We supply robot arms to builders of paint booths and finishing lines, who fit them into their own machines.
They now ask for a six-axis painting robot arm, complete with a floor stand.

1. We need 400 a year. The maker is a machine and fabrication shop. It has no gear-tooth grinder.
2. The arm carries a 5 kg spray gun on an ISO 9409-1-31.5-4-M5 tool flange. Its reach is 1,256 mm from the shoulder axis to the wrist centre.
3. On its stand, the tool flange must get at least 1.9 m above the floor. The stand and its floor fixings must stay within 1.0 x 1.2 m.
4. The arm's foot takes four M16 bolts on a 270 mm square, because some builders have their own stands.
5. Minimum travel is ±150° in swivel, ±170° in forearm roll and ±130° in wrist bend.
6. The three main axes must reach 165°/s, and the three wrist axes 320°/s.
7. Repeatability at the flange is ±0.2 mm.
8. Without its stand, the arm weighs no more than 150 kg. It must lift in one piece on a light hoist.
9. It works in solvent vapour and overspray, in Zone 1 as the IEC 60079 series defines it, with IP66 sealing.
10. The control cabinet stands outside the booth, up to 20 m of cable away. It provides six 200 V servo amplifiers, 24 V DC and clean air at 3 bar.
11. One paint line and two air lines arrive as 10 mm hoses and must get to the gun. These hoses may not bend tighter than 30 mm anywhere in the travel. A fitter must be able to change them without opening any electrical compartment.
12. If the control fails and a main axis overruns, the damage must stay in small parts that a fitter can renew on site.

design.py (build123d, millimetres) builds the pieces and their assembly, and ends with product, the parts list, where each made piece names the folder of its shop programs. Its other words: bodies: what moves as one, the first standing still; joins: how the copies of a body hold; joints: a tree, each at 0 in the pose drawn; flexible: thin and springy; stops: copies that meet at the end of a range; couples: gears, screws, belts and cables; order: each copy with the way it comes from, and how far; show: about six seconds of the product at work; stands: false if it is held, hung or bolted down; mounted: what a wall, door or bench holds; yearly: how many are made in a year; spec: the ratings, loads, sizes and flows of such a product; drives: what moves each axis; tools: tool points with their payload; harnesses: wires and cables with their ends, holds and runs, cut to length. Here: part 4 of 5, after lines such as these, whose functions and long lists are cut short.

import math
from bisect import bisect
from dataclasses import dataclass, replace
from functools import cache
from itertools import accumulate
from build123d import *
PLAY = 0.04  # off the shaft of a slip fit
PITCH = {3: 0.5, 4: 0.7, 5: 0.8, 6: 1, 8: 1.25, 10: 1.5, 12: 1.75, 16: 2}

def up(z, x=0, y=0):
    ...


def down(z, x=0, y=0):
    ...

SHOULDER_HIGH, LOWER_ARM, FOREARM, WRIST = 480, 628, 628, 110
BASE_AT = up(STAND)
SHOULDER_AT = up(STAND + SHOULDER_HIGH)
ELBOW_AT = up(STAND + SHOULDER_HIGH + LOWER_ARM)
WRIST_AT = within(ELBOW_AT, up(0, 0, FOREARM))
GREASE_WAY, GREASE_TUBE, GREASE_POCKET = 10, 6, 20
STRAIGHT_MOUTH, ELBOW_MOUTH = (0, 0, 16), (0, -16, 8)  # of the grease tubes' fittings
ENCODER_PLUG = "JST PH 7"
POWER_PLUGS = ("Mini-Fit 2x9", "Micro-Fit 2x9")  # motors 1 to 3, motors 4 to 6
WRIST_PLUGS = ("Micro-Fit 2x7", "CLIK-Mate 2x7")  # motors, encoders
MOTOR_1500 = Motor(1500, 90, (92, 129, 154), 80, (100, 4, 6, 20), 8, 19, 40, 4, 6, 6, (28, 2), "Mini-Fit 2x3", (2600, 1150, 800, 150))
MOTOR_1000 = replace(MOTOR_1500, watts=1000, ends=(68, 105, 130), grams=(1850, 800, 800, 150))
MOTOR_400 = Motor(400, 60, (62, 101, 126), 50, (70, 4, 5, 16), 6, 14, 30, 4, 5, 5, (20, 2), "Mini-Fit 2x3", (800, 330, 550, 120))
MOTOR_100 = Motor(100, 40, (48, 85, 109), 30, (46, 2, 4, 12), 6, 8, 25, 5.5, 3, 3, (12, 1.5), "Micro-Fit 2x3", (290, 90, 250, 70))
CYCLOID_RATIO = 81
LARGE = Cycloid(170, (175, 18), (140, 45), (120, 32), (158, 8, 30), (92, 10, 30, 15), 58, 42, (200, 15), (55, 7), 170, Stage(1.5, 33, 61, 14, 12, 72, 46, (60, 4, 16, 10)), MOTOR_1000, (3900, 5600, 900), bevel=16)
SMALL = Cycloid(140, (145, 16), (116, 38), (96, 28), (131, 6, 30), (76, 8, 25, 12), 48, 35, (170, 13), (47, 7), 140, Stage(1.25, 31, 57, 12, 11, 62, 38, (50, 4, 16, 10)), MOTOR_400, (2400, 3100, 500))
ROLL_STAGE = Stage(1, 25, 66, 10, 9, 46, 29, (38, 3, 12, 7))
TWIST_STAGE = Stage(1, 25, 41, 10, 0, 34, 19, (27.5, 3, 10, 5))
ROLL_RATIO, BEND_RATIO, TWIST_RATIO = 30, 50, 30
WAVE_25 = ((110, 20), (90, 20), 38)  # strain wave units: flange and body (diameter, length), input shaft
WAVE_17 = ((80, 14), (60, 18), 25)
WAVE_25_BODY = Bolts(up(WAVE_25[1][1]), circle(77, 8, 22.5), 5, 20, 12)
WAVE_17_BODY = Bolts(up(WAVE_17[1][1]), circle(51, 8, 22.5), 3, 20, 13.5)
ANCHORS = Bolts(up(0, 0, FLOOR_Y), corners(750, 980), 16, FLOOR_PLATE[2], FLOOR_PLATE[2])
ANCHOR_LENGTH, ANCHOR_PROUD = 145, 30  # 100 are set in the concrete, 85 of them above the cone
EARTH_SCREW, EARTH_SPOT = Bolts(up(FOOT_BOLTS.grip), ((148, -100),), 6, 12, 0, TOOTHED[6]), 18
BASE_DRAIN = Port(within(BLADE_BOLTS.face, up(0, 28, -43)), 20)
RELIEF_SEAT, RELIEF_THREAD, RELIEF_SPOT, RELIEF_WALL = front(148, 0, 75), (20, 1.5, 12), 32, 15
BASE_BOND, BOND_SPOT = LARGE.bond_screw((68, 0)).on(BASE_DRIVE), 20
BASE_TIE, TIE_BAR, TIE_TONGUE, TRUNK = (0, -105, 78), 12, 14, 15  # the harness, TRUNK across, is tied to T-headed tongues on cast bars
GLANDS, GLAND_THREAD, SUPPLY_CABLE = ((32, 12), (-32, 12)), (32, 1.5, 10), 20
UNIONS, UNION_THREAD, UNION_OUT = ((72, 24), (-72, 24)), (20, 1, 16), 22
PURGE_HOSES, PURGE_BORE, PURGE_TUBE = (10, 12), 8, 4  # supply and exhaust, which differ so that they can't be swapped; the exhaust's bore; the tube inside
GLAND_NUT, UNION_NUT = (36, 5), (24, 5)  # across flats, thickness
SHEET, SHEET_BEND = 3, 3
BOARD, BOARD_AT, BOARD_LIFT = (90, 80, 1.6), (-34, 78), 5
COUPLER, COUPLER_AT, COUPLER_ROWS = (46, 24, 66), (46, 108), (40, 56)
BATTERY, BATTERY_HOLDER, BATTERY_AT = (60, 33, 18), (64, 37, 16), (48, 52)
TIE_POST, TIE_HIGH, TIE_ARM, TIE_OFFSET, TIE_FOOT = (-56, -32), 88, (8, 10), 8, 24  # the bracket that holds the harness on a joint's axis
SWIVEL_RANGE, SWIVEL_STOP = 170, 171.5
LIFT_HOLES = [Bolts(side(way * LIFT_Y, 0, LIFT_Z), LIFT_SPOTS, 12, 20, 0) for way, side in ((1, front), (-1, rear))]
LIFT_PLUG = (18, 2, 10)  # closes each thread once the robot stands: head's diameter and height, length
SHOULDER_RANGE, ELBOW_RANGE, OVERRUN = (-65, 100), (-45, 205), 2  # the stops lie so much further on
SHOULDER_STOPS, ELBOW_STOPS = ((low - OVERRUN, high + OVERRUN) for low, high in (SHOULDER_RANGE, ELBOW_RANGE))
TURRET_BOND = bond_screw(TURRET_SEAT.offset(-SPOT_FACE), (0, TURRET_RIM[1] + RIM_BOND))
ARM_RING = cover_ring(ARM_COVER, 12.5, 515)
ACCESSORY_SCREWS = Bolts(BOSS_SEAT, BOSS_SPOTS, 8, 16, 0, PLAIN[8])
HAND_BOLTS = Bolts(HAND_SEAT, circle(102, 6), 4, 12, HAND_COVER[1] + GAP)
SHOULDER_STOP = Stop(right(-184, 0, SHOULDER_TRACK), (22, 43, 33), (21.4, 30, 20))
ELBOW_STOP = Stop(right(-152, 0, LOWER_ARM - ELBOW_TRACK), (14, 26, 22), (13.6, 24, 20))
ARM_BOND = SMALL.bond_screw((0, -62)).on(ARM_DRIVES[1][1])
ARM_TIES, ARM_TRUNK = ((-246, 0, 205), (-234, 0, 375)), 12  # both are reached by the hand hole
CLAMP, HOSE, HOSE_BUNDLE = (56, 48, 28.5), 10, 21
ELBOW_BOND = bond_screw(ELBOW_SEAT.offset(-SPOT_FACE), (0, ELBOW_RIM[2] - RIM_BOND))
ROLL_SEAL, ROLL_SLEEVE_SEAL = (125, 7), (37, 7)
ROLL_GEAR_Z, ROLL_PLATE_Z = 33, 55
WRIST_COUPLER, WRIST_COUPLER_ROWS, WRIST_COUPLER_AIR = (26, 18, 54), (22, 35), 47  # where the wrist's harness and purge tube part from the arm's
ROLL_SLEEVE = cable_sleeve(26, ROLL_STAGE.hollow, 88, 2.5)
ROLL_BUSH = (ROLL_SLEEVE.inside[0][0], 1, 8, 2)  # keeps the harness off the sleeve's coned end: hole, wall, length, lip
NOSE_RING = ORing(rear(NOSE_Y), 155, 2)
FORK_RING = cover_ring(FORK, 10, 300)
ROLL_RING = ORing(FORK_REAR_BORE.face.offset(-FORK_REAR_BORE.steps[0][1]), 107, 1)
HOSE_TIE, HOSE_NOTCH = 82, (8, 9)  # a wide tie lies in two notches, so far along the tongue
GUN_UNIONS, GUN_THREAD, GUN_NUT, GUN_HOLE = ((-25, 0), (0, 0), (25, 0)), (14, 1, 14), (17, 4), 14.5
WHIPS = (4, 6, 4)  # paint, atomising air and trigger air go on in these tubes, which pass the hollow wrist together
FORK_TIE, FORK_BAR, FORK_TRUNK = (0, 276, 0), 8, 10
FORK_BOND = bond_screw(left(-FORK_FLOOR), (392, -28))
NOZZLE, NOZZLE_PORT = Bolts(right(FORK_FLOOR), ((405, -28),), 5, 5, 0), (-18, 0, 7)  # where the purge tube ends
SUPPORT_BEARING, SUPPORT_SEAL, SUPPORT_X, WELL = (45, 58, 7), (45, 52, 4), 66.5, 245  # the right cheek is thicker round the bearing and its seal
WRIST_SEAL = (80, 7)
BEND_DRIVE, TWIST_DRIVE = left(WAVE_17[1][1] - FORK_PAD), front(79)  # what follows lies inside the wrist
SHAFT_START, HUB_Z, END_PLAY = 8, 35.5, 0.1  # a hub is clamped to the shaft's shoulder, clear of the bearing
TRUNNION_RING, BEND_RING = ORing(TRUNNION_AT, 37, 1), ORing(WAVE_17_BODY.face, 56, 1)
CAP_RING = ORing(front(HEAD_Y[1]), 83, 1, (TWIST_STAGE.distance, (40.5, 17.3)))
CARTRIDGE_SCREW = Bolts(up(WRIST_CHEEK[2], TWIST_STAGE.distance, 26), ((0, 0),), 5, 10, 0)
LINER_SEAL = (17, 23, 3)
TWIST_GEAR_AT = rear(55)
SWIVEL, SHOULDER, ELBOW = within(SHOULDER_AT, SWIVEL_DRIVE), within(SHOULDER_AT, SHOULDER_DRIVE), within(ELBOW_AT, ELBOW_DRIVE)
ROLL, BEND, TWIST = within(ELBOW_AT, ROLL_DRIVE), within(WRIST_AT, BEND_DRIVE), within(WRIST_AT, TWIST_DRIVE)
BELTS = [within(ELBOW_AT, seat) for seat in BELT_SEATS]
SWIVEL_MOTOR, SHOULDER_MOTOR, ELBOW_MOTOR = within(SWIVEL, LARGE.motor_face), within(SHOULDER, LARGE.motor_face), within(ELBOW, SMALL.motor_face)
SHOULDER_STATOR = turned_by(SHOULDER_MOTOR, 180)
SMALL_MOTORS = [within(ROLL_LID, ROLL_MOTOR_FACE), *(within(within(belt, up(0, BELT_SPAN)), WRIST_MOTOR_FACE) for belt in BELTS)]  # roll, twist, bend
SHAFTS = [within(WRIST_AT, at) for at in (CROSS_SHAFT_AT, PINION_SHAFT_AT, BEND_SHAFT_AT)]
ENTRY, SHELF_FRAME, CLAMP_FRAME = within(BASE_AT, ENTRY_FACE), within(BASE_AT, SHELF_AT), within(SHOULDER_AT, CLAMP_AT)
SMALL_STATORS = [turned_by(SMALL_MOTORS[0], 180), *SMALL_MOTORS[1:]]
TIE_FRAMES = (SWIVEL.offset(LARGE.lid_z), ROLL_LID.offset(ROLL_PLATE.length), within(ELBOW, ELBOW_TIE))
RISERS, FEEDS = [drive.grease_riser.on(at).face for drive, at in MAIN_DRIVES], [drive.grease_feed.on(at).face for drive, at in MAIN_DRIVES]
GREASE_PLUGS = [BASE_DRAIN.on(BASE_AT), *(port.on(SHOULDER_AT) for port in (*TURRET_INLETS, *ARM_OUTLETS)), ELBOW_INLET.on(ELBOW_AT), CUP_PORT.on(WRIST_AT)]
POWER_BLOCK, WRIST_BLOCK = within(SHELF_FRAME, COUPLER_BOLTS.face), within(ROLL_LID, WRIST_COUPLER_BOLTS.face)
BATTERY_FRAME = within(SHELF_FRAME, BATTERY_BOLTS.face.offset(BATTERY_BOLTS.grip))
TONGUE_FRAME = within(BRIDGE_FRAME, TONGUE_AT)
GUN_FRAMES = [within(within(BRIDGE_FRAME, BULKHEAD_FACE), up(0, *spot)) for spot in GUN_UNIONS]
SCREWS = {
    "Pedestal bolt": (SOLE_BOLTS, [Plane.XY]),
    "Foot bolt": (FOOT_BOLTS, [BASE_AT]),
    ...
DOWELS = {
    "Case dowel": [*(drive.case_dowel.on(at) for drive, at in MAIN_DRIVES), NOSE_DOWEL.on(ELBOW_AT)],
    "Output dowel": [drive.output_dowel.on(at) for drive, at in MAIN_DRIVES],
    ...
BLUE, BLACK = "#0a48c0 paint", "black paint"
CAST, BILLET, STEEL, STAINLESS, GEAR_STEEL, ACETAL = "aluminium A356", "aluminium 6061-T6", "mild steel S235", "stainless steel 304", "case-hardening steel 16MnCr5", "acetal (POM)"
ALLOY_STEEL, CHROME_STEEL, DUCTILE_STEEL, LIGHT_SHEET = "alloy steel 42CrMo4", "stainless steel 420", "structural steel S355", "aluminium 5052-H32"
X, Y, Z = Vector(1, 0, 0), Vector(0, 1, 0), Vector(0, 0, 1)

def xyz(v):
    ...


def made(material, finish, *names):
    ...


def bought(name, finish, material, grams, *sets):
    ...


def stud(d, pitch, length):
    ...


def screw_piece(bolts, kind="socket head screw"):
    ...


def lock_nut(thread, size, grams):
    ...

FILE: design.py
def diamond_pin(dowel):
    return bought(f"diamond locating pin {dowel.d} m6 x {dowel.length}, head {dowel.d - PLAY:g}, hardened and ground", "steel", "steel", round(dowel.d ** 2 * dowel.length / 198, 1))


def o_ring(ring):
    return bought(f"O-ring {ring.bore} x {ring.cord} FKM", "black rubber", "rubber FKM", round(ring.bore * ring.cord ** 2 / 220, 1))


def buffer(stop, finish, grams):
    return bought("urethane buffer bush {} x {} x {}, 60 Shore D".format(*stop.bush), finish, "TPU", grams)


def motor_pieces(name, motor):
    unit = f"AC servo motor 200 V {motor.watts} W, {motor.side} mm frame, 6000 rpm, with oil seal, 24 V brake and absolute encoder"
    return {f"{name} motor": bought(unit, BLACK, "steel", motor.grams[0]), f"{name} rotor": bought(unit, "steel", "steel", motor.grams[1], motor.end_bolt),
            f"{name} brake": bought(unit, "dark grey paint", "steel", motor.grams[2]), f"{name} encoder": bought(unit, "black plastic", "PBT-GF30", motor.grams[3])}


def cycloid_pieces(name, drive, torque):
    unit = f"hollow cycloidal reducer size {drive.size}, {CYCLOID_RATIO}:1, {torque} N m, with main bearings"
    sets = {"case": drive.lid_bolts, "output": drive.output_bolts, "input": drive.stage.bolts.on(up(drive.gear_z))}
    return {f"{name} reducer {part}": bought(unit, "steel", "steel", grams, bolts) for (part, bolts), grams in zip(sets.items(), drive.grams)}


def wave_pieces(name, unit, grams, body_bolts, *input_bolts):
    unit = f"strain wave reducer {unit}, with crossed-roller bearing"
    return {f"{name} circular spline": bought(unit, "steel", "steel", grams[0], body_bolts), f"{name} flexspline": bought(unit, "steel", "steel", grams[1]),
            f"{name} wave generator": bought(unit, "steel", "steel", grams[2], *input_bolts)}


def seal(shaft, outside, width, kind=""):
    return bought(f"rotary shaft seal {shaft} x {outside} x {width} FKM{kind}", "#5a3020 rubber", "rubber FKM", round(outside * width / 20))


def one(number, *names):
    return [f"{name}-{number}" for name in names]


def some(name, *numbers):
    return [f"{name}-{n}" for n in numbers]


def set_of(name, number=1):
    """The copies of one set of screws."""
    count = len(SCREWS[name][0].spots)
    return some(name, *range((number - 1) * count + 1, number * count + 1))


def put(copies, way=None, travel=60):
    copies = [copies] if isinstance(copies, str) else copies
    return {"put": copies, "from": xyz(way), "travel": travel} if way is not None else {"put": copies}


def screw_in(name, number=1, spare=30):
    bolts, frames = SCREWS[name]
    return put(set_of(name, number), bolts.on(frames[number - 1]).face.z_dir, bolts.length + spare)


def aside(name, steps, way, travel):
    """A group that is built on the bench, and then put in."""
    return [{"group": name, "steps": steps}, put(f"@{name}", way, travel)]


def motor_case(name, number=1):
    return one(number, f"{name} motor", f"{name} brake", f"{name} encoder")


def drive_case(size, number):
    """What of a main drive is fast to its housing."""
    return [*one(number, f"{size} reducer case", f"{size} O-ring", f"{size} gear case", f"{size} sleeve seal"),
            *(copy for name in ("case bolt", "gear case screw", "motor screw") for copy in set_of(f"{size} {name}", number))]


def drive_output(size, number):
    return [*one(number, f"{size} reducer output", f"{size} sleeve", f"{size} joint seal", f"{size} edge bush"), *set_of(f"{size} output bolt", number)]


def drive_bodies(axis, size, number):
    return {f"{axis} input": [*one(number, f"{size} reducer input", f"{size} centre gear"), *set_of(f"{size} gear screw", number)],
            f"{axis} rotor": [f"{axis.title()} rotor-1", *one(number, f"{size} pinion", f"{size} end washer", f"{size} end screw")]}


def pulley_set(number):
    return one(number, "Pulley", "Pulley washer", "Small end screw")


def shaft_set(number, gear):
    return [*one(number, "Wrist shaft", "Mitre pin", "Shaft key", "Bearing spacer"), gear, *some("Shaft bearing inner", 2 * number - 1, 2 * number)]


def hinge(name, on, moves, at, axis=None, travel=None):
    return {"name": name, "type": "hinge", "on": on, "moves": moves, "at": xyz(at.origin), "axis": xyz(at.z_dir if axis is None else axis), **({"range": travel} if travel else {})}


def spindle(name, on, at, axis=None):
    return hinge(name, on, name, at, axis)


def reducer(axis, ratio, fast, slow):
    return {"follows": f"{axis} input", "drive": axis, "ratio": ratio, "between": [fast, slow], "unit": True}


def spur(follows, drive, stage, pinion_copy, gear_copy):
    return {"follows": follows, "drive": drive, "ratio": -stage.gear / stage.pinion, "between": [pinion_copy, gear_copy]}


def fit_reducer(size, number, axis, at):
    """The sleeve is pressed in on the bench, with the output flange bolted to the press's nest by its own threads, so that no force passes the main bearings."""
    inward = at.z_dir
    sleeved = [put(one(number, *(f"{size} reducer {part}" for part in ("output", "case", "input")))), put(f"{size} sleeve-{number}", -inward, 140)]
    return [put([f"{size} O-ring-{number}", f"Case dowel-{axis}"], -inward), put(f"Straight fitting-{axis}", inward, 400),
            *aside(f"{size.lower()} reducer {number}", sleeved, -inward, 110), screw_in(f"{size} case bolt", number),
            put(f"{size} centre gear-{number}", inward, 400), screw_in(f"{size} gear screw", number),
            *aside(f"{size.lower()} gear case {number}", [put(f"{size} gear case-{number}"), put(f"{size} sleeve seal-{number}", -inward), put(f"Angle fitting-{axis}", inward)], inward, 400),
            screw_in(f"{size} gear case screw", number)]


def fit_motor(name, size, number, at):
    steps = [put([*motor_case(name), f"{name} rotor-1"]), put(f"{size} pinion-{number}", -at.z_dir), put(f"{size} end washer-{number}", -at.z_dir), screw_in(f"{size} end screw", number)]
    return [*aside(f"{name.lower()} motor", steps, at.z_dir, 400), screw_in(f"{size} motor screw", number)]


def fit_shaft(number, housing, gear, *shim):
    """A wrist shaft with its gear and two bearings. Each is pressed on by its inner ring; the outer rings slide into the housing."""
    at = SHAFTS[number - 1]
    rings = [one(n, "Shaft bearing inner", "Shaft bearing outer") for n in (2 * number - 1, 2 * number)]
    return [put(f"Wrist shaft-{number}"), put(gear, -at.z_dir), put(f"Mitre pin-{number}", at.x_dir),
            *(put(copies, at.z_dir) for copies in (*shim, rings[0], f"Bearing spacer-{number}", housing, rings[1])), put(f"Shaft key-{number}", at.x_dir)]


def fit_belt(number):
    """The plate's screws are tightened last, while a spring balance draws it back with 60 N."""
    out, motor = BELTS[number - 1].z_dir, number + 1
    steps = [put(f"Wrist motor plate-{number}"), put([*motor_case("Wrist", motor), f"Wrist rotor-{motor}"], -out), screw_in("Small motor screw", motor)]
    return [*aside(f"wrist motor {number}", steps, out, 160), put(some("Pulley", number, number + 2), out), put(f"Toothed belt-{number}", out),
            put(some("Pulley washer", number, number + 2), out), screw_in("Small end screw", number), screw_in("Small end screw", number + 2), screw_in("Motor plate screw", number)]


def close(gasket, cover, name, number=1):
    way = screw_in(name, number)["from"]
    return [put(f"{gasket}-{number}", way, 200), put(f"{cover}-{number}", way, 200), screw_in(name, number)]


def close_long(name, number=1):
    """A long cover, with its O-ring laid into the groove in grease."""
    screws = screw_in(f"{name} cover screw", number)
    way = Vector(screws["from"])
    return [*aside(f"{name.lower()} cover {number}", [put(f"{name} cover-{number}"), put(f"{name} O-ring-{number}", -way)], way, 200), screws]


# ================================================================ wiring
# The controller, with its servo amplifiers, brake outputs, stop circuit and purge unit, stands in a cabinet outside the booth.
#   200 V, three-phase, an amplifier for each motor: 4.9, 8.2, 2.5 and 3 x 0.9 A, three times that at peak; power cable, connector block, arm harness, motor socket.
#   24 V, a brake output for each motor, 0.4 A: by the same way and the same socket. The two-channel stop and the purge pressure switch cut amplifiers and brakes.
#   24 V, 0.2 A, and a serial pair for each encoder: encoder cable, encoder board with its 0.5 A fuse. 20 m of cable lose 0.14 V. The purge pressure switch cuts these too.
#   5.1 V, 0.75 A in all, from the board's step-down converter: arm harness, encoder socket. The farthest encoders, on 2.5 m, get 4.96 V.
#   3.6 V from the battery pack keeps the encoders' turn counts: encoder board, arm harness. It alone is live without purge: fuse and resistor are potted in with the cells, so a short draws 39 mA at most.
#   Bend and twist go on from the arm harness through the wrist connector and the wrist harness, so that the forearm is wired, and comes off, as a unit.
#   Screens: each encoder's supply and data cable has a drain wire, to the encoder's frame and through the board's spacers to earth; the glands clamp the outer cables' screens.
#   Earth: the base by its own lead; a wire bonds turret, lower arm, elbow and forearm to it. Wrist and flange hold nothing live; the wrist seals' earthing lips drain their static.
#   Purge air comes from the cabinet's regulator by the right union at 3 bar. The thin tube meters 65 litres a minute to the forearm; from there they flow back through the hollow
#   joints and leave by the left union and its wide hose, at under 0.15 bar. If that is shut, the relief valve holds the chambers to 0.3 bar. Five changes of air take 5 minutes.
# Through the joints the wires lie loose and greased, not bound, so that each twists on its own: flex wire bears 1,700 degrees a metre and the thin screened cables 900.
# They are tied untwisted at the middle of each range; on the stretch along the axis alone, swivel, elbow and roll then ask 610, 580 and 840.
AXES = {  # motor, its copy's name and number, frame, wire, amps
    "S": (MOTOR_1000, "Swivel", 1, SWIVEL_MOTOR, "AWG18", 4.9), "L": (MOTOR_1500, "Shoulder", 1, SHOULDER_STATOR, "AWG16", 8.2), "U": (MOTOR_400, "Elbow", 1, ELBOW_MOTOR, "AWG20", 2.5),
    "R": (MOTOR_100, "Wrist", 1, SMALL_STATORS[0], "AWG22", 0.9), "B": (MOTOR_100, "Wrist", 3, SMALL_MOTORS[2], "AWG22", 0.9), "T": (MOTOR_100, "Wrist", 2, SMALL_MOTORS[1], "AWG22", 0.9)}
MOTOR_PINS = (("U", "red"), ("V", "white"), ("W", "blue"), ("PE", "green-yellow"), ("BRAKE+", "orange"), ("BRAKE-", "grey"))
ARM_AXES, WRIST_AXES = "SLUR", "BT"
BRAKE_AMPS, ENCODER_AMPS, ENCODER_VOLTS = 0.4, 0.125, 5.1
BRAKE_WIRE, BRAKE_CORE = "AWG26", "AWG20"  # in the arm, and in the long cable from the cabinet
BOARD_AMPS, BOARD_VOLTS = 0.2, 24
HIGH_CURRENT = dict.fromkeys((POWER_PLUGS[0], MOTOR_1500.plug), {"amps": 13})  # plugs with the series' high-current contacts
GUN_LINES = {"paint": "Narrow gun union-1", "air": "Wide gun union-1", "trigger": "Narrow gun union-2"}
CUT_OFF = -960  # from here cables and tubes go on over the floor to the cabinet


def motor_leads(brake=BRAKE_WIRE):
    """Each motor wire: axis, pin at the motor, net, row and pin of the connector block, size, colour, amps."""
    for k, (axis, (*_, size, amps)) in enumerate(AXES.items()):
        for pin, (net, colour) in enumerate(MOTOR_PINS, 1):
            yield axis, pin, f"{axis}_{net}", k // 3, k % 3 * 6 + pin, brake if pin > 4 else size, colour, BRAKE_AMPS if pin > 4 else amps * (pin < 4)


def motor_ends(axes):
    ends = {}
    for axis in axes:
        motor, name, number, frame, *_ = AXES[axis]
        for part, plug, mouth in zip(("motor", "encoder"), (motor.plug, ENCODER_PLUG), motor.sockets):
            ends[f"{axis} {part}"] = {"on": f"{name} {part}-{number}", "by": plug, "at": xyz(frame.from_local_coords(mouth)), "out": xyz(frame.y_dir), "row": xyz(frame.x_dir),
                                      "keyed": "marker sleeve and length of the branch", **HIGH_CURRENT.get(plug, {})}
    return ends


def block_ends(copy, block, size, names, plugs, rows, way):
    return {name: {"on": copy, "by": plug, "at": xyz(block.from_local_coords((0, way * size[1] / 2, z))), "out": xyz(block.y_dir * way), "row": xyz(block.x_dir),
                   **HIGH_CURRENT.get(plug, {})} for name, plug, z in zip(names, plugs, rows)}


def power_ends(way):
    return block_ends("Power connector-1", POWER_BLOCK, COUPLER, ("row 0", "row 1"), POWER_PLUGS, COUPLER_ROWS, way)


def wrist_ends(way):
    return block_ends("Wrist connector-1", WRIST_BLOCK, WRIST_COUPLER, ("wrist motor", "wrist encoder", "wrist air"), (*WRIST_PLUGS, "fitting"), (*WRIST_COUPLER_ROWS, WRIST_COUPLER_AIR), way)


def arm_end(axis, part):
    """The plug in which the arm harness ends for a motor or an encoder, and how many of its pins come before this one's."""
    if axis in ARM_AXES:
        return f"{axis} {part}", 0
    return f"wrist {part}", 7 * WRIST_AXES.index(axis)


def motor_pin(axis, pin):
    plug, before = arm_end(axis, "motor")
    return f"{plug}.{before + pin}"


def encoder_cables(axis, start, end):
    """A screened triple for the supplies and a screened pair for the data. start and end: a plug, and how many of its pins come before."""
    k = list(AXES).index(axis) + 1
    supply = (("+5V", 1, "red", ENCODER_AMPS), ("GND", 2, "black", ENCODER_AMPS), ("BACKUP", 3, "violet", 0), ("SCREEN", 4, "green", 0))
    data = (("SCREEN", 5, "green", 0), (f"DATA{k}+", 6, "blue", 0.03), (f"DATA{k}-", 7, "white", 0.03))
    return [{"kind": f"{kind} with drain wire, PTFE robot cable", "d": d, "from": start[0], "to": end[0],
             "cores": [[net, str(start[1] + pin), str(end[1] + pin), colour, amps] for net, pin, colour, amps in cores]}
            for kind, d, cores in (("3x0.08 screened", 2.2, supply), ("2x0.08 screened twisted pair", 2, data))]


def bond_end(screw, frame, copy, out):
    screw = screw.on(frame)
    return {"on": f"{copy} bond screw-1", "by": f"ring M{screw.d}", "at": xyz(screw.points()[0]), "out": xyz(out), "row": xyz(screw.face.z_dir)}


def grease_tube(number, name, length):
    """From a housing's riser to its gear case."""
    riser, feed = RISERS[number - 1], FEEDS[number - 1]
    return {"name": f"{name} grease tube", "after": f"@{name.lower()} motor",
            "ends": {"riser": {"on": f"Straight fitting-{number}", "by": "fitting", "at": xyz(riser.from_local_coords(STRAIGHT_MOUTH)), "out": xyz(riser.z_dir)},
                     "feed": {"on": f"Angle fitting-{number}", "by": "fitting", "at": xyz(feed.from_local_coords(ELBOW_MOUTH)), "out": xyz(-feed.y_dir)}},
            "runs": [["riser", length, "feed"]], "cables": [{"kind": "PA hose 6x4, white", "d": GREASE_TUBE, "from": "riser", "to": "feed"}]}


def tie(copy, frame, spot, along):
    return {"tie": copy, "at": xyz(frame.from_local_coords(spot)), "along": xyz(along)}


def on_entry(spot, out):
    return xyz(ENTRY.from_local_coords((*spot, out)))


def on_nozzle(spot):
    return xyz(Plane(NOZZLE.on(ELBOW_AT).places()[0]).from_local_coords(spot))


def supply_cable(name, number, kind, cores, ends, runs, wires):
    """A cable from the controller: it comes over the floor, is gripped by its gland and loses its jacket behind it."""
    spot = GLANDS[number - 1]
    x = spot[0]
    return {"name": name, "after": "@entry plate",
            "ends": {"controller": {"by": "open", "at": [x, CUT_OFF, SUPPLY_CABLE / 2], "out": xyz(Y)}, "jacket": {"by": "strip", "at": on_entry(spot, -16), "along": xyz(Y)}, **ends},
            "holds": {"gland": {"by": f"Cable gland-{number}", "at": on_entry(spot, 21), "along": xyz(Y)}},
            "runs": [["controller", 840, [x, -740, 70], [x, -600, 330], "gland", 37, "jacket"], *runs],
            "cables": [{"kind": kind, "d": SUPPLY_CABLE, "from": "controller", "to": "jacket", "cores": cores}], "wires": wires}


def gun_ends(mouth):
    """One side of the unions on the forearm."""
    return {line: {"on": copy, "by": "fitting", "at": xyz(frame.offset(mouth).origin), "out": xyz(frame.z_dir * math.copysign(1, mouth))} for (line, copy), frame in zip(GUN_LINES.items(), GUN_FRAMES)}


def bracket_tie(number, across):
    frame = TIE_FRAMES[number - 1]
    return tie(f"Tie bracket-{number}", frame, (0, TIE_OFFSET - across / 2, TIE_HIGH + TIE_TONGUE / 2), frame.z_dir)


BONDS = ("base bond", "turret bond", "arm bond", "elbow bond")
ARM_HARNESS = {
    "name": "Arm harness", "after": "Nose bolt-1",
    "ends": {**power_ends(1), **{f"{axis} board": {"board": "Encoder board-1", "ref": f"J{k}", "keyed": "marker sleeve"} for k, axis in enumerate(AXES, 2)}, **motor_ends(ARM_AXES), **wrist_ends(1),
             "purge inlet": {"on": "Supply union-1", "by": "fitting", "at": on_entry(UNIONS[0], -UNION_THREAD[2]), "out": xyz(Y)},
             "base bond": bond_end(BASE_BOND, BASE_AT, "Base", -Y), "turret bond": bond_end(TURRET_BOND, SHOULDER_AT, "Turret", Y),
             "arm bond": bond_end(ARM_BOND, SHOULDER_AT, "Arm", -Z), "elbow bond": bond_end(ELBOW_BOND, ELBOW_AT, "Elbow", -Z)},
    "holds": {"fan": {"at": [-30, -180, 425], "along": xyz(Y)}, "base": tie("Base-1", BASE_AT, BASE_TIE, Y), "turret": bracket_tie(1, TRUNK),
              "arm foot": tie("Lower arm-1", SHOULDER_AT, ARM_TIES[0], Z), "arm head": tie("Lower arm-1", SHOULDER_AT, ARM_TIES[1], Z), "elbow": bracket_tie(3, ARM_TRUNK)},
    "runs": [["row 0", 150, "base"], ["row 1", 155, "base"], ["purge inlet", 275, [80, -215, 446], [50, -160, 420], "base"], *([f"{axis} board", 65, "fan"] for axis in AXES), ["fan", 95, "base"],
             ["base", 470, [0, -20, 420], [0, 0, 490], [0, 0, 620], "turret", 510, [-25, 0, 780], [-85, 0, 800], [-205, 0, 800], [-255, 0, 850], "arm foot", 175, "arm head",
              500, [-235, 0, 1380], [-185, 0, 1428], [-65, 0, 1428], "elbow"],
             ["turret", 185, [40, -5, 745], [90, -50, 700], "S motor"], ["turret", 165, [40, -5, 755], [85, -50, 748], "S encoder"],
             ["turret", 125, [5, 20, 738], [8, 50, 708], "L motor"], ["turret", 145, [35, 15, 740], [62, 55, 718], "L encoder"],
             ["elbow", 200, [60, 0, 1410], [48, -10, 1365], [5, -35, 1348], "U motor"], ["elbow", 150, [62, 0, 1410], [62, -25, 1365], "U encoder"],
             ["elbow", 175, [60, 10, 1435], [72, 70, 1465], "R motor"], ["elbow", 115, [60, 8, 1440], [62, 40, 1470], "R encoder"],
             *(["elbow", length, [60, 10, 1415], [55, 55, 1375], f"wrist {part}"] for part, length in (("motor", 200), ("encoder", 185), ("air", 180))),
             ["base", 150, [0, -140, 440], "base bond"], ["turret", 185, [0, 0, 750], [15, -25, 778], "turret bond"], ["arm head", 195, "arm bond"], ["elbow", 105, [52, -3, 1455], "elbow bond"]],
    "wires": [*(["PE", f"{a}.1", f"{b}.1", "AWG16 PTFE flex green-yellow"] for a, b in zip(BONDS, BONDS[1:])), ["PE", "elbow bond.1", "wrist motor.7", "AWG18 PTFE flex green-yellow"],
              *([net, f"row {row}.{pole}", motor_pin(axis, pin), f"{size} PTFE flex 600 V {colour}", amps] for axis, pin, net, row, pole, size, colour, amps in motor_leads())],
    "cables": [*(cable for axis in AXES for cable in encoder_cables(axis, (f"{axis} board", 0), arm_end(axis, "encoder"))),
               {"kind": "PU hose 4x2.5", "d": PURGE_TUBE, "from": "purge inlet", "to": "wrist air"}]}

WRIST_HARNESS = {
    "name": "Wrist harness", "after": "Roll plate screw-1",
    "ends": {**wrist_ends(-1), **motor_ends(WRIST_AXES), "fork bond": bond_end(FORK_BOND, ELBOW_AT, "Fork", -Y),
             "purge outlet": {"on": "Purge nozzle-1", "by": "fitting", "at": on_nozzle(NOZZLE_PORT), "out": xyz(-Y)}},
    "holds": {"roll": bracket_tie(2, FORK_TRUNK), "forearm": tie("Forearm-1", ELBOW_AT, FORK_TIE, Y)},
    "runs": [*([f"wrist {part}", length, [42, 75, 1445], [40, 40, 1432], [20, 22, 1428], "roll"] for part, length in (("motor", 165), ("encoder", 150), ("air", 145))),
             ["roll", 255, "forearm"], *(["forearm", length, f"{axis} {part}"] for axis in WRIST_AXES for part, length in (("motor", 62), ("encoder", 68))),
             ["roll", 400, [7, 150, 1428], [7, 245, 1428], [35, 295, 1418], [64, 335, 1403], "purge outlet"], ["forearm", 145, [-30, 300, 1440], [-62, 335, 1454], "fork bond"]],
    "wires": [["PE", "wrist motor.7", "fork bond.1", "AWG18 PTFE flex green-yellow"],
              *([net, motor_pin(axis, pin), f"{axis} motor.{pin}", f"{size} PTFE flex 600 V {colour}", amps] for axis, pin, net, _, _, size, colour, amps in motor_leads() if axis in WRIST_AXES)],
    "cables": [*(cable for axis in WRIST_AXES for cable in encoder_cables(axis, arm_end(axis, "encoder"), (f"{axis} encoder", 0))),
               {"kind": "PU hose 4x2.5", "d": PURGE_TUBE, "from": "wrist air", "to": "purge outlet"}]}

ENCODER_CORES = [("VIN", "red", BOARD_AMPS / 2)] * 2 + [(f"DATA{k}-", "white", 0.03) for k in range(1, 7)] + [("GND", "black", BOARD_AMPS / 2)] * 2 + [(f"DATA{k}+", "blue", 0.03) for k in range(1, 7)]
HARNESSES = [
    ARM_HARNESS, WRIST_HARNESS, grease_tube(1, "Swivel", 80), grease_tube(2, "Shoulder", 80), grease_tube(3, "Elbow", 62),
    supply_cable("Power cable", 1, "36x0.5 screened cable, grey",  # a composite cable: each core has the size that stands with it
                 [[net, str(18 * row + pole), str(18 * row + pole), f"{colour} {size}", amps] for _, _, net, row, pole, size, colour, amps in motor_leads(BRAKE_CORE)],
                 {name: {**end, "fitted_in_place": True} for name, end in power_ends(-1).items()}, [["jacket", 80, "row 0"], ["jacket", 80, "row 1"]],
                 [[net, f"jacket.{18 * row + pole}", f"row {row}.{pole}", f"{size} PTFE 600 V {colour}", amps] for _, _, net, row, pole, size, colour, amps in motor_leads(BRAKE_CORE)]),
    supply_cable("Encoder cable", 2, "16x0.5 screened twisted pair cable, grey", [[net, str(pin), str(pin), colour, amps] for pin, (net, colour, amps) in enumerate(ENCODER_CORES, 1)],
                 {"board": {"board": "Encoder board-1", "ref": "J1", "fitted_in_place": True}}, [["jacket", 65, "board"]],
                 [[net, f"jacket.{pin}", f"board.{pin}", f"0.5 mm2 {colour}", amps] for pin, (net, colour, amps) in enumerate(ENCODER_CORES, 1)]),
    {"name": "Battery lead", "after": "Battery pack-1",
     "ends": {"pack": {"on": "Battery pack-1", "by": "lead", "at": xyz(BATTERY_FRAME.from_local_coords((-20, 0, BATTERY[2]))), "out": xyz(Z)},
              "board": {"board": "Encoder board-1", "ref": "J8"}},
     "runs": [["pack", 70, "board"]], "wires": [["CELL1", "pack.1", "board.1", "AWG26 red", 0.001], ["GND", "pack.2", "board.2", "AWG26 black", 0.001]]},
    {"name": "Earth lead", "after": "Foot bolt-2",
     "ends": {"base": {"on": "Earth screw-1", "by": "ring M6", "at": xyz(EARTH_SCREW.on(BASE_AT).points()[0]), "out": xyz(X)}, "earth": {"by": "open", "at": [-110, CUT_OFF, 3], "out": xyz(Y)}},
     "runs": [["base", 1100, [185, -135, 340], [150, -200, 333], [0, -260, 328], [-100, -420, 260], [-110, -720, 60], "earth"]], "wires": [["PE", "base.1", "earth.1", "4 mm2 green-yellow"]]},
    *({"name": f"Purge {name}", "after": "Foot bolt-2",
       "ends": {"union": {"on": f"{name.title()} union-1", "by": "fitting", "at": on_entry(spot, 0), "out": xyz(-Y)}, "purge unit": {"by": "open", "at": [spot[0], CUT_OFF, hose / 2], "out": xyz(Y)}},
       "runs": [["union", 870, [spot[0], -600, 330], [spot[0], -740, 70], "purge unit"]], "cables": [{"kind": f"PU hose {hose}x{bore}, white", "d": hose, "from": "union", "to": "purge unit"}]}
      for name, spot, hose, bore in zip(("supply", "exhaust"), UNIONS, PURGE_HOSES, (6.5, PURGE_BORE))),
    # The hoses slide in the eye on the elbow: the loop behind it gives what the roll winds round the nose.
    {"name": "Gun hoses", "after": "Hose clamp-1",  # as one bundle with slack for the whole swivel range
     "ends": {"supply": {"by": "open", "at": [130, CUT_OFF, 20], "out": xyz(Y * 2 + Z)}, **gun_ends(0)},
     "holds": {"clamp": {"by": "Hose clamp-1", "at": xyz(CLAMP_FRAME.offset(CLAMP[2]).origin), "along": xyz(CLAMP_FRAME.y_dir)},
               "forearm": tie("Hose bracket-1", TONGUE_FRAME, (0, -HOSE_TIE, SHEET + HOSE_BUNDLE / 2), TONGUE_FRAME.y_dir)},
     "runs": [{"cover": "ties", "via": ["supply", 2350, [170, -720, 160], [220, -540, 400], [220, -440, 660], [130, -340, 900], [-110, -190, 1030], "clamp",
               1200, [-299, -171, 1326], [-301, -173, 1427], [-220, -110, 1588], [-80, -20, 1645], [0, 50, 1618], [0, 85, 1616], [0, 180, 1605], "forearm"]},
              *(["forearm", length, line] for line, length in zip(GUN_LINES, (117, 113, 117)))],
     "cables": [{"kind": f"PU hose 10x6.5, {colour}", "d": HOSE, "from": "supply", "to": line} for line, colour in zip(GUN_LINES, ("yellow", "blue", "blue"))]},
    # The liner turns round the whips. They end in the tool flange's mouth, for the still half of the rotary union behind the user's gun.
    {"name": "Gun whips", "after": "Hose bracket screw-1",
     "ends": {**gun_ends(-GUN_THREAD[2]), "gun": {"by": "open", "body": "wrist", "at": xyz(WRIST_AT.origin + Y * WRIST), "out": xyz(-Y)}},
     "holds": {"fan": {"at": [0, 495, 1470], "along": xyz(Y - Z)}},
     "runs": [*([line, length, "fan"] for line, length in zip(GUN_LINES, (77, 71, 77))), ["fan", 360, [0, 545, 1372], [2, 600, 1395], [0, 650, 1428], "gun"]],
     "cables": [{"kind": f"PU hose {whip}x{bore}, {colour}", "d": whip, "from": line, "to": "gun"} for line, whip, bore, colour in zip(GUN_LINES, WHIPS, (2.5, 4, 2.5), ("yellow", "blue", "blue"))]},
]

HAND_SCREWS = some("Hand cover screw", *range(1, len(HAND_BOLTS.spots) + 1))
GREASE_STUD = stud(BASE_DRAIN.plug.d, PITCH[BASE_DRAIN.plug.d], BASE_DRAIN.plug.length)
DOWEL_SEATS = {"Case dowel": ("Turret", "Turret", "Elbow housing", "Elbow housing"), "Output dowel": ("Base", "Lower arm", "Lower arm"),
               "Wrist dowel": ("Nose", "Forearm", "Wrist body", "Wrist body", "Wrist cap", "Tool flange"), "Bend dowel": ("Bend bearing housing",),
               "Cap dowel": ("Wrist body",), "Cap diamond pin": ("Wrist body",)}

# Output flanges, gear cases, the roll motor plate, the motors on them and the tail cover are bedded in liquid gasket; the gears of axes 4 to 6 are greased for life
ROBOT_STEPS = [
    put("Base-1"), screw_in("Base bond screw"), put("Large edge bush-1", -Z, 200), put(["Large joint seal-1", "Output dowel-1"], Z), put(["Grease plug-1", "Relief valve-1", "Stop blade-1"], Y), screw_in("Blade bolt"),
    *aside("turret", [put("Turret-1"), put("Grease plug-2", -X), put("Grease plug-3", -Z), screw_in("Turret bond screw"), put("Stop dog-1", -Z), screw_in("Dog bolt"),
                      *fit_reducer("Large", 1, 1, SWIVEL), *fit_reducer("Large", 2, 2, SHOULDER),
                      put("Tie bracket-1", Z, 400), screw_in("Tie bracket screw"), *fit_motor("Swivel", "Large", 1, SWIVEL), *fit_motor("Shoulder", "Large", 2, SHOULDER)], Z, 80),
    screw_in("Large output bolt"),
    *aside("lower arm", [put("Lower arm-1"), put(["Large joint seal-2", "Elbow joint seal-1"], X), put(some("Accessory screw", 1, 2, 3, 4), X), put(some("Accessory screw", 5, 6), -Y),
                         put(["Shoulder stop pin-1", "Elbow stop pin-1", *some("Output dowel", 2, 3)], X), put(["Shoulder buffer-1", "Elbow buffer-1"], X), screw_in("Arm bond screw"),
                         put(["Large edge bush-2", "Elbow edge bush-1"], -X, 140), *(put(f"Grease plug-{n}", GREASE_PLUGS[n - 1].face.z_dir) for n in (4, 5))], -X, 80),
    screw_in("Large output bolt", 2),
    *aside("elbow", [put("Elbow housing-1"), put("Grease plug-6", Z), screw_in("Pad screw"), screw_in("Elbow bond screw"), *fit_reducer("Elbow", 1, 3, ELBOW),
                     put("Tie bracket-3", X, 400), screw_in("Tie bracket screw", 3), *fit_motor("Elbow", "Elbow", 1, ELBOW)], X, 80),
    screw_in("Elbow output bolt"), put("Case dowel-4", Y),
    *aside("forearm", [
        put("Forearm-1"),
        {"group": "wrist", "steps": [
            put("Wrist body-1"), put(one(1, "Cap dowel", "Cap diamond pin", "Liner seal", "Cap O-ring"), Y), put(["Trunnion O-ring-1", "Wrist dowel-4"], X), put("Wrist dowel-3", -X),
            *aside("pinion shaft", fit_shaft(2, "Bearing cartridge-1", "Driven mitre gear-1", "Mitre shim-1"), Y, 70), put("Mitre shim-2", Y), put("Cartridge circlip-1", Y),
            put("Wrist pinion-2", Y), put("Small end washer-2", Y), screw_in("Small end screw", 6), put(["Cartridge screw-1", "Grease plug-7"], Z, 40),
            *aside("wrist cap", [put("Wrist cap-1"), put("Wrist dowel-5", Y),  # the liner is pressed in on the bench, as the cable sleeves are
                                 *aside("twist reducer", [put(one(1, "Twist circular spline", "Twist flexspline", "Twist wave generator")), put("Wrist liner-1", Y, 90)], Y, 90),
                                 screw_in("Wrist flange screw", 2), put("Wrist seal-2", Y), put("Twist centre gear-1", -Y), screw_in("Twist gear screw")], Y, 60),
            screw_in("Wrist cap screw"), *aside("tool flange", [put("Tool flange-1"), put("Wrist dowel-6", -Y)], Y, 60), screw_in("Tool flange screw"),
            put(one(1, "Bend flexspline", "Bend circular spline"), -X), screw_in("Wrist flange screw"), put(["Wrist seal-1", "Bend O-ring-1"], -X)]},
        put("@wrist", Y, 150), *aside("bend shaft", [*fit_shaft(3, "Bend bearing housing-1", "Bend wave generator-1"), put("Bend dowel-1", X)], -X, 70),
        screw_in("Bend body screw"), put("Support seal-1", X), put(["Support bearing inner-1", "Support bearing outer-1"], X),
        *aside("trunnion", fit_shaft(1, "Trunnion-1", "Driving mitre gear-1"), X, 70), screw_in("Trunnion screw"), put("Tail cover-1", -Y), screw_in("Tail cover screw"),
        put("Purge nozzle-1", X), *fit_belt(1), *fit_belt(2), screw_in("Fork bond screw"), put(["Roll O-ring-1", "Wrist dowel-2"], -Y),
        *aside("roll reducer", [put(one(1, "Roll flexspline", "Roll circular spline", "Roll wave generator")), put("Roll sleeve-1", Y, 110)], -Y, 60), screw_in("Roll flange screw"),
        *aside("nose", [put("Nose-1"), put(["Roll joint seal-1", "Wrist dowel-1"], Y), put("Nose O-ring-1", -Y)], -Y, 120), screw_in("Roll body screw"), put("Roll centre gear-1", -Y), screw_in("Roll gear screw"),
        *aside("roll motor", [put("Roll motor plate-1"), put("Roll sleeve seal-1", Y), put([*motor_case("Wrist"), "Wrist rotor-1"], -Y), screw_in("Small motor screw"), put("Wrist pinion-1", Y),
                              put("Small end washer-1", Y), screw_in("Small end screw", 5), put("Tie bracket-2", -Y, 130), screw_in("Tie bracket screw", 2),
                              put("Wrist connector-1", -Y), screw_in("Wrist connector screw")], -Y, 60),
        put("Roll edge bush-1", -Y, 20), screw_in("Roll plate screw")], Y, 160),
    screw_in("Nose bolt", spare=300),
    put("Entry gasket-1", -Y),
    *aside("entry plate", [put("Entry plate-1"), put("Connector bracket-1", Y), put([*some("Cable gland", 1, 2), "Supply union-1", "Exhaust union-1"], -Y),
                           put([*some("Gland nut", 1, 2), *some("Union nut", 1, 2)], Y, 140),
                           put(some("Board spacer", 1, 2, 3, 4), Z, 25), put("Encoder board-1", Z, 25), screw_in("Board screw"), put("Power connector-1", Z), screw_in("Connector screw"),
                           put("Battery holder-1", Z), screw_in("Battery screw"), put("Battery pack-1", Z)], -Y, 150),
    screw_in("Entry plate screw"),
    *close_long("Fork"), *close_long("Fork", 2), *close_long("Arm"),
    *close("Elbow gasket", "Elbow dome", "Elbow dome screw"), *close("Shoulder gasket", "Shoulder dome", "Shoulder dome screw"),
    put("Hand gasket-1", X), put("Hand cover-1", X), put(HAND_SCREWS, X), *close("Side gasket", "Side plate", "Side plate screw"), *close("Bottom gasket", "Bottom cover", "Bottom cover screw"),
    screw_in("Earth screw"), put("Lid gasket-1", Z - Y), put("Lid-1", Z - Y, 100), screw_in("Lid screw"),
]

product = {
    "name": "Six-axis painting robot",
    "yearly": 400,
    "pieces": {
        **made(STEEL, BLACK, "Floor plate", "Pedestal sole", "Pedestal leg", "Pedestal rail", "Pedestal top", "Clamp plate", "Guide plate", "Side plate", "Hose bracket"),
        # Castings come from the foundry in T6, with their pores sealed by resin
        **made(CAST, BLUE, "Base", "Turret", "Shoulder dome", "Lower arm", "Arm cover", "Elbow housing", "Elbow dome", "Nose", "Forearm", "Fork cover", "Wrist body", "Wrist cap"),
        **made("rubber FKM", "black rubber", "Bottom gasket", "Lid gasket", "Side gasket", "Entry gasket", "Shoulder gasket", "Elbow gasket", "Hand gasket"),
        **made(STEEL, "zinc steel", "Bottom cover", "Entry plate", "Connector bracket", "Tie bracket", "Wrist motor plate", "Pulley washer"),
        **made(STAINLESS, "polished stainless steel", "Lid"),
        **made(DUCTILE_STEEL, "zinc steel", "Stop blade", "Shoulder stop pin", "Elbow stop pin"), **made(ALLOY_STEEL, "zinc steel", "Stop dog"), **made(LIGHT_SHEET, BLUE, "Hand cover", "Tail cover"),
        **made("stainless steel 303", "stainless steel", "Tool flange"), **made(CHROME_STEEL, "stainless steel", "Wrist liner"),
        **made(BILLET, "aluminium", "Large gear case", "Elbow gear case", "Roll motor plate", "Pulley"),
        **made(ALLOY_STEEL, "steel", "Large centre gear", "Elbow centre gear", "Large pinion", "Elbow pinion"), **made(GEAR_STEEL, "steel", "Roll centre gear", "Twist centre gear", "Wrist pinion"),
        **made(ALLOY_STEEL, "steel", "Large sleeve", "Elbow sleeve", "Roll sleeve", "Trunnion", "Bearing cartridge", "Bend bearing housing", "Wrist shaft", "Bearing spacer"),
        **made(ACETAL, "black plastic", "Hose clamp", "Hose guide"),
        **made("FR4", "green plastic", "Encoder board"),
        **motor_pieces("Swivel", MOTOR_1000), **motor_pieces("Shoulder", MOTOR_1500), **motor_pieces("Elbow", MOTOR_400), **motor_pieces("Wrist", MOTOR_100),

        **cycloid_pieces("Large", LARGE, 420), **cycloid_pieces("Elbow", SMALL, 200),
        **wave_pieces("Roll", f"size 25, hollow, {ROLL_RATIO}:1", (560, 680, 200), WAVE_25_BODY, ROLL_STAGE.bolts.on(up(ROLL_GEAR_Z))),
        **wave_pieces("Bend", f"size 17, {BEND_RATIO}:1", (230, 370, 60), WAVE_17_BODY),
        **wave_pieces("Twist", f"size 17, hollow, {TWIST_RATIO}:1", (320, 360, 100), WAVE_17_BODY, TWIST_STAGE.bolts.on(down(TWIST_GEAR_AT.origin.Y - TWIST_DRIVE.origin.Y))),
        "Large joint seal": seal(LARGE.flange[0], *LARGE.joint_seal), "Large sleeve seal": seal(LARGE.sleeve, *LARGE.sleeve_seal),
        "Elbow joint seal": seal(SMALL.flange[0], *SMALL.joint_seal), "Elbow sleeve seal": seal(SMALL.sleeve, *SMALL.sleeve_seal),
        "Roll joint seal": seal(WAVE_25[0][0], *ROLL_SEAL), "Roll sleeve seal": seal(ROLL_SLEEVE.outside[2][0], *ROLL_SLEEVE_SEAL), "Wrist seal": seal(WAVE_17[1][0], *WRIST_SEAL, ", with a conductive earthing lip"),
        "Support seal": seal(*SUPPORT_SEAL), "Liner seal": seal(*LINER_SEAL),
        "Large O-ring": o_ring(LARGE.o_ring), "Elbow O-ring": o_ring(SMALL.o_ring), "Nose O-ring": o_ring(NOSE_RING), "Roll O-ring": o_ring(ROLL_RING),
        "Bend O-ring": o_ring(BEND_RING), "Trunnion O-ring": o_ring(TRUNNION_RING), "Cap O-ring": o_ring(CAP_RING), "Arm O-ring": o_ring(ARM_RING), "Fork O-ring": o_ring(FORK_RING),
        "Support bearing inner": bought("ball bearing 6809-2RS 45 x 58 x 7", "steel", "steel", 15), "Support bearing outer": bought("ball bearing 6809-2RS 45 x 58 x 7", "steel", "steel", 25),
        "Shaft bearing inner": {"bought": "BEARING 6901"}, "Shaft bearing outer": {"bought": "BEARING 6901"},  # sealed on both sides, with C3 clearance
        "Driving mitre gear": bought("stock mitre gear module 1, 22 teeth, hardened, pin hole in a gap", "steel", "steel", 13),
        "Driven mitre gear": bought("stock mitre gear module 1, 22 teeth, hardened, pin hole at a tooth", "steel", "steel", 13),
        "Toothed belt": bought("toothed belt HTD 650-5M-9, antistatic", "black rubber", "rubber CR", 22),
        "Shaft key": bought("parallel key DIN 6885 A 3 x 3 x 8", "steel", "steel", 0.5),
        "Cartridge screw": {"bought": f"ISO4026 M{CARTRIDGE_SCREW.d}x{CARTRIDGE_SCREW.length}"}, "Accessory screw": screw_piece(ACCESSORY_SCREWS, "button head screw"),
        "Mitre pin": bought("roll pin ISO 8752 2 x 14", "blackened steel", "steel", 0.2), "Cap dowel": {"bought": "ISO2338 4x10"}, "Foot dowel": {"bought": "ISO2338 12x30"},
        "Large end washer": bought("shaft end washer 6.6 x 28 x 2", "steel", "steel", 9), "Elbow end washer": bought("shaft end washer 5.5 x 20 x 2", "steel", "steel", 5),
        "Small end washer": bought("shaft end washer 3.4 x 12 x 1.5", "steel", "steel", 1), "Board spacer": bought(f"brass spacer 3.2 x 6 x {BOARD_LIFT}", "nickel", "brass", 0.9),
        **{name: diamond_pin(pin) for name, (pin, *_) in DOWELS.items()}, "Hand cover screw": {"bought": f"ISO10642 M{HAND_BOLTS.d}x{HAND_BOLTS.length}", "finish": BLUE},
        "Mitre shim": bought("shim ring DIN 988 22 x 30, 0.1 to 0.5 thick", "steel", "steel", 0.8), "Cartridge circlip": bought("circlip DIN 472 30 x 1.2", "blackened steel", "spring steel", 2) | {"flexible": True},
        "Lifting plug": bought(f"nylon screw plug M{LIFT_HOLES[0].d} x {LIFT_PLUG[2]}", "#0a48c0 plastic", "PA6", 2) | stud(LIFT_HOLES[0].d, PITCH[LIFT_HOLES[0].d], LIFT_PLUG[2]),
        "Grease plug": bought("hex socket plug DIN 906 M6 x 1 taper", "zinc steel", "steel", 1) | GREASE_STUD,
        "Straight fitting": bought("grease push-in fitting M6 x 1 taper, for 6 mm tube, with inner hexagon", "nickel", "brass", 7) | GREASE_STUD,
        "Angle fitting": bought("grease push-in swivel elbow M6 x 1 taper, for 6 mm tube", "nickel", "brass", 14) | GREASE_STUD,
        **{f"{name} edge bush": bought(f"nylon edge bush for a {hole:g} hole", "white plastic", "PA6", grams)
           for name, hole, grams in (("Large", LARGE.sleeve, 6), ("Elbow", SMALL.sleeve, 6), ("Roll", ROLL_BUSH[0], 1))},
        "Relief valve": bought("relief valve M20 x 1.5 with face seal and spark arrester, opens at 0.25 bar, 300 l/min at 0.35 bar", "nickel", "brass", 110) | stud(*RELIEF_THREAD),
        "Shoulder buffer": buffer(SHOULDER_STOP, "#0a3890 rubber", 8), "Elbow buffer": buffer(ELBOW_STOP, "#c87814 rubber", 7),
        "Cable gland": bought("pressure-tight EMC cable gland M32 x 1.5 with screen contact and face seal, nickel-plated brass", "nickel", "brass", 210) | stud(*GLAND_THREAD),
        "Supply union": bought("bulkhead push-in union M20 x 1 with face seal, 10 mm to 4 mm tube", "nickel", "brass", 70) | stud(*UNION_THREAD),
        "Exhaust union": bought("bulkhead push-in union M20 x 1 with face seal, for 12 mm tube", "nickel", "brass", 65) | stud(*UNION_THREAD),
        "Gland nut": lock_nut(GLAND_THREAD, GLAND_NUT, 14), "Union nut": lock_nut(UNION_THREAD, UNION_NUT, 8), "Gun union nut": lock_nut(GUN_THREAD, GUN_NUT, 3),
        **{f"{name} gun union": bought(f"bulkhead push-in union M14 x 1, {HOSE} mm to {whip} mm tube, stainless", "stainless steel", "stainless steel 316", 34) | stud(*GUN_THREAD)
           for name, whip in zip(("Narrow", "Wide"), WHIPS)},
        "Purge nozzle": bought("push-in air nozzle for 4 mm tube, with M5 stud", "nickel", "brass", 14) | stud(NOZZLE.d, PITCH[NOZZLE.d], NOZZLE.length),
        "Power connector": bought("through connector block, 2 x 18 poles, 600 V 13 A", "light grey plastic", "PA6 V0", 90),
        "Wrist connector": bought("modular through connector block, 2 x 14 poles, 600 V 5 A, and a 4 mm air coupling", "light grey plastic", "PA6 V0", 35),
        "Battery pack": bought("intrinsically safe lithium battery pack 3.6 V 4 Ah, Ex ib: two ER6V cells potted with their protection (62 mA fuse, 100 ohm limiting resistor, blocking diodes), with lead",
                               "#303060 plastic", "ABS", 60),
        "Battery holder": bought("clip-in holder for the pack", "black plastic", "PA6 V0", 10),
        "Floor anchor": bought(f"wedge anchor M{ANCHORS.d} x {ANCHOR_LENGTH} with nut and washer", "zinc steel", "steel", 260),
        **{name: screw_piece(bolts) for name, (bolts, _) in SCREWS.items()},  # class 12.9; those without a lock washer are set with thread locker
        **{name: screw_piece(SCREWS[name][0]) | {"finish": "zinc steel"} for name in ("Entry plate screw", "Side plate screw")},
    },
    "bodies": {
        "base": ["Base-1", *drive_output("Large", 1)],
        "turret": [*one(1, "Turret", "Shoulder gasket", "Shoulder dome", "Turret bond screw", "Tie bracket", "Stop dog"), *drive_case("Large", 1), *drive_case("Large", 2),
                   *motor_case("Swivel"), *motor_case("Shoulder"), *set_of("Shoulder dome screw"), *set_of("Tie bracket screw"), *set_of("Dog bolt"), *some("Lifting plug", 1, 2, 3, 4),
                   *some("Grease plug", 2, 3), *(copy for n in (1, 2) for copy in one(n, "Case dowel", "Straight fitting", "Angle fitting"))],
        "lower arm": [*one(1, "Lower arm", "Arm O-ring", "Arm cover", "Shoulder stop pin", "Shoulder buffer", "Elbow buffer", "Arm bond screw", "Clamp plate"), *some("Hose clamp", 1, 2), *some("Accessory screw", *range(1, 7)),
                      *drive_output("Large", 2), *drive_output("Elbow", 1), *set_of("Arm cover screw"), *set_of("Clamp plate screw"), *set_of("Clamp screw"),
                      *one(1, "Elbow stop pin", "Hand gasket", "Hand cover"), *HAND_SCREWS, *some("Grease plug", 4, 5), *some("Output dowel", 2, 3)],
        "elbow": [*one(1, "Elbow housing", "Elbow gasket", "Elbow dome", "Guide plate", "Hose guide", "Nose", "Roll circular spline", "Roll joint seal", "Roll motor plate", "Roll sleeve seal"),
                  "Tie bracket-2", "Nose O-ring-1", *drive_case("Elbow", 1), *motor_case("Elbow"), *motor_case("Wrist"), *set_of("Tie bracket screw", 2), *set_of("Tie bracket screw", 3),
                  *one(3, "Tie bracket", "Straight fitting", "Angle fitting"), *some("Case dowel", 3, 4), *one(1, "Wrist dowel", "Wrist connector", "Elbow bond screw"), "Grease plug-6", *set_of("Wrist connector screw"),
                  *(copy for name in ("Elbow dome screw", "Guide screw", "Pad screw", "Nose bolt", "Roll body screw", "Roll plate screw", "Small motor screw") for copy in set_of(name))],
        "forearm": [*one(1, "Forearm", "Roll flexspline", "Roll sleeve", "Roll edge bush", "Bend circular spline", "Bend bearing housing", "Support bearing outer", "Purge nozzle"), *some("Shaft bearing outer", 5, 6),
                    *one(1, "Roll O-ring", "Bend O-ring", "Support seal", "Bend dowel", "Fork bond screw"), "Wrist dowel-2", *set_of("Roll flange screw"), *set_of("Bend body screw"),
                    "Hose bracket-1", *set_of("Hose bracket screw"), *GUN_LINES.values(), *some("Gun union nut", 1, 2, 3),
                    *(copy for n in (1, 2) for copy in (*one(n, "Fork O-ring", "Fork cover", "Wrist motor plate", "Toothed belt"), *motor_case("Wrist", n + 1),
                                                        *set_of("Small motor screw", n + 1), *set_of("Motor plate screw", n), *set_of("Fork cover screw", n)))],
        "wrist": [*one(1, "Wrist body", "Wrist cap", "Bend flexspline", "Twist flexspline", "Trunnion", "Support bearing inner", "Bearing cartridge", "Cartridge screw"), *some("Wrist seal", 1, 2),
                  *one(1, "Cap O-ring", "Trunnion O-ring", "Liner seal", "Cap dowel", "Cap diamond pin"), *some("Shaft bearing outer", 1, 2, 3, 4),
                  *one(1, "Cartridge circlip", "Tail cover"), *some("Mitre shim", 1, 2), *some("Wrist dowel", 3, 4, 5), "Grease plug-7", *set_of("Tail cover screw"),
                  *set_of("Wrist flange screw"), *set_of("Wrist flange screw", 2), *set_of("Trunnion screw"), *set_of("Wrist cap screw")],
        "flange": [*one(1, "Tool flange", "Twist circular spline", "Wrist liner"), "Wrist dowel-6", *set_of("Tool flange screw")],
        **drive_bodies("swivel", "Large", 1), **drive_bodies("shoulder", "Large", 2), **drive_bodies("elbow", "Elbow", 1),
        "roll input": ["Roll wave generator-1", "Roll centre gear-1", *set_of("Roll gear screw")],
        "roll rotor": ["Wrist rotor-1", "Wrist pinion-1", "Small end washer-1", "Small end screw-5"],
        "bend input": [*shaft_set(3, "Bend wave generator-1"), *pulley_set(4)],
        "bend rotor": ["Wrist rotor-3", *pulley_set(2)],
        "twist input": ["Twist wave generator-1", "Twist centre gear-1", *set_of("Twist gear screw")],
        "twist pinion shaft": [*shaft_set(2, "Driven mitre gear-1"), "Wrist pinion-2", "Small end washer-2", "Small end screw-6"],
        "twist cross shaft": [*shaft_set(1, "Driving mitre gear-1"), *pulley_set(3)],
        "twist rotor": ["Wrist rotor-2", *pulley_set(1)],
    },
    "joins": [
        *([f"Pedestal leg-{n}", plate, "weld"] for n in (1, 2, 3, 4) for plate in ("Pedestal sole-1", "Pedestal top-1")),  # MIG fillet welds
        *([f"Pedestal rail-{n + 1}", f"Pedestal leg-{(n + k) % 4 + 1}", "weld"] for n in range(8) for k in (0, 3)),
        *([pin, "Pedestal top-1", "press"] for pin in some("Foot dowel", 1, 2)),
        *([f"{size} sleeve-{n}", f"{size} reducer output-{n}", "press"] for size, n in (("Large", 1), ("Large", 2), ("Elbow", 1))),
        *([f"{size} sleeve seal-{n}", f"{size} gear case-{n}", "press"] for size, n in (("Large", 1), ("Large", 2), ("Elbow", 1))),
        ["Large joint seal-1", "Base-1", "press"], ["Large joint seal-2", "Lower arm-1", "press"], ["Elbow joint seal-1", "Lower arm-1", "press"],
        ["Large edge bush-1", "Base-1", "press"], ["Large edge bush-2", "Lower arm-1", "press"], ["Elbow edge bush-1", "Lower arm-1", "press"], ["Roll edge bush-1", "Roll sleeve-1", "press"],
        ["Roll joint seal-1", "Nose-1", "press"], ["Roll sleeve seal-1", "Roll motor plate-1", "press"], ["Roll sleeve-1", "Roll flexspline-1", "press"],
        ["Wrist seal-1", "Wrist body-1", "press"], ["Wrist seal-2", "Wrist cap-1", "press"], ["Wrist liner-1", "Twist circular spline-1", "press"],
        ["Support seal-1", "Forearm-1", "press"], ["Liner seal-1", "Wrist body-1", "press"],  # seals and roll pins come oversize and are drawn as fitted
        *([f"{name}-{n}", f"{seat}-1", "press"] for name, seats in DOWEL_SEATS.items() for n, seat in enumerate(seats, 1)),
        *([f"{axis} stop pin-1", "Lower arm-1", "press"] for axis in ("Shoulder", "Elbow")),
        *([f"{axis} buffer-1", f"{axis} stop pin-1", "press"] for axis in ("Shoulder", "Elbow")),
        ["Connector bracket-1", "Entry plate-1", "weld"],  # spot welds, so that no hole passes the gasket
        ["Battery pack-1", "Battery holder-1", "clamp"],
        ["Support bearing outer-1", "Forearm-1", "press"],
        *([f"Shaft bearing outer-{n}", ("Trunnion-1", "Bearing cartridge-1", "Bend bearing housing-1")[(n - 1) // 2], "glue"] for n in range(1, 7)),  # retaining compound
        *([f"Shaft bearing inner-{n}", f"Wrist shaft-{(n + 1) // 2}", "press"] for n in range(1, 7)),
        *([f"{name}-{n}", f"Wrist shaft-{n}", "press"] for name in ("Mitre pin", "Shaft key") for n in (1, 2, 3)),
    ],
    "joints": [
        hinge("swivel", "base", "turret", SWIVEL, Z, [-SWIVEL_RANGE, SWIVEL_RANGE]),
        hinge("shoulder", "turret", "lower arm", SHOULDER, -X, list(SHOULDER_RANGE)),
        hinge("elbow", "lower arm", "elbow", ELBOW, X, list(ELBOW_RANGE)),
        hinge("roll", "elbow", "forearm", ROLL, Y, [-190, 190]),
        hinge("bend", "forearm", "wrist", BEND, X, [-145, 145]),
        hinge("twist", "wrist", "flange", TWIST, Y, [-360, 360]),
        spindle("swivel input", "turret", SWIVEL), spindle("swivel rotor", "turret", SWIVEL_MOTOR),
        spindle("shoulder input", "turret", SHOULDER), spindle("shoulder rotor", "turret", SHOULDER_MOTOR),
        spindle("elbow input", "elbow", ELBOW), spindle("elbow rotor", "elbow", ELBOW_MOTOR),
        spindle("roll input", "elbow", ROLL), spindle("roll rotor", "elbow", SMALL_MOTORS[0]),
        spindle("bend input", "forearm", BEND, X), spindle("bend rotor", "forearm", SMALL_MOTORS[2], X),
        spindle("twist input", "wrist", TWIST), spindle("twist pinion shaft", "wrist", SHAFTS[1].offset(HUB_Z)),
        spindle("twist cross shaft", "wrist", SHAFTS[0].offset(HUB_Z)), spindle("twist rotor", "forearm", SMALL_MOTORS[1], X),
    ],
    # Axes 1 to 3 have hard stops just past their ranges. A stalled drive presses on them with 9, 13 and 4.6 kN, which they bear elastically. At full speed
    # and reach the arm brings 200, 240 and 46 J: the blade and the pins then bend by 12, 10 and 4 mm at 17, 25 and 11 kN, which the castings bear.
    # The strongest blade pushes with 23 kN: 250 MPa at the root of the dog's tooth, which yields at 750; 75 MPa on the end of its pocket; 7 kN in a screw.
    "stops": [
        *({"joint": "swivel", "at": way * SWIVEL_STOP, "between": ["Stop dog-1", "Stop blade-1"]} for way in (-1, 1)),
        *({"joint": "shoulder", "at": at, "between": ["Shoulder buffer-1", "Turret-1"]} for at in SHOULDER_STOPS),
        *({"joint": "elbow", "at": at, "between": ["Elbow housing-1", "Elbow buffer-1"]} for at in ELBOW_STOPS),
    ],
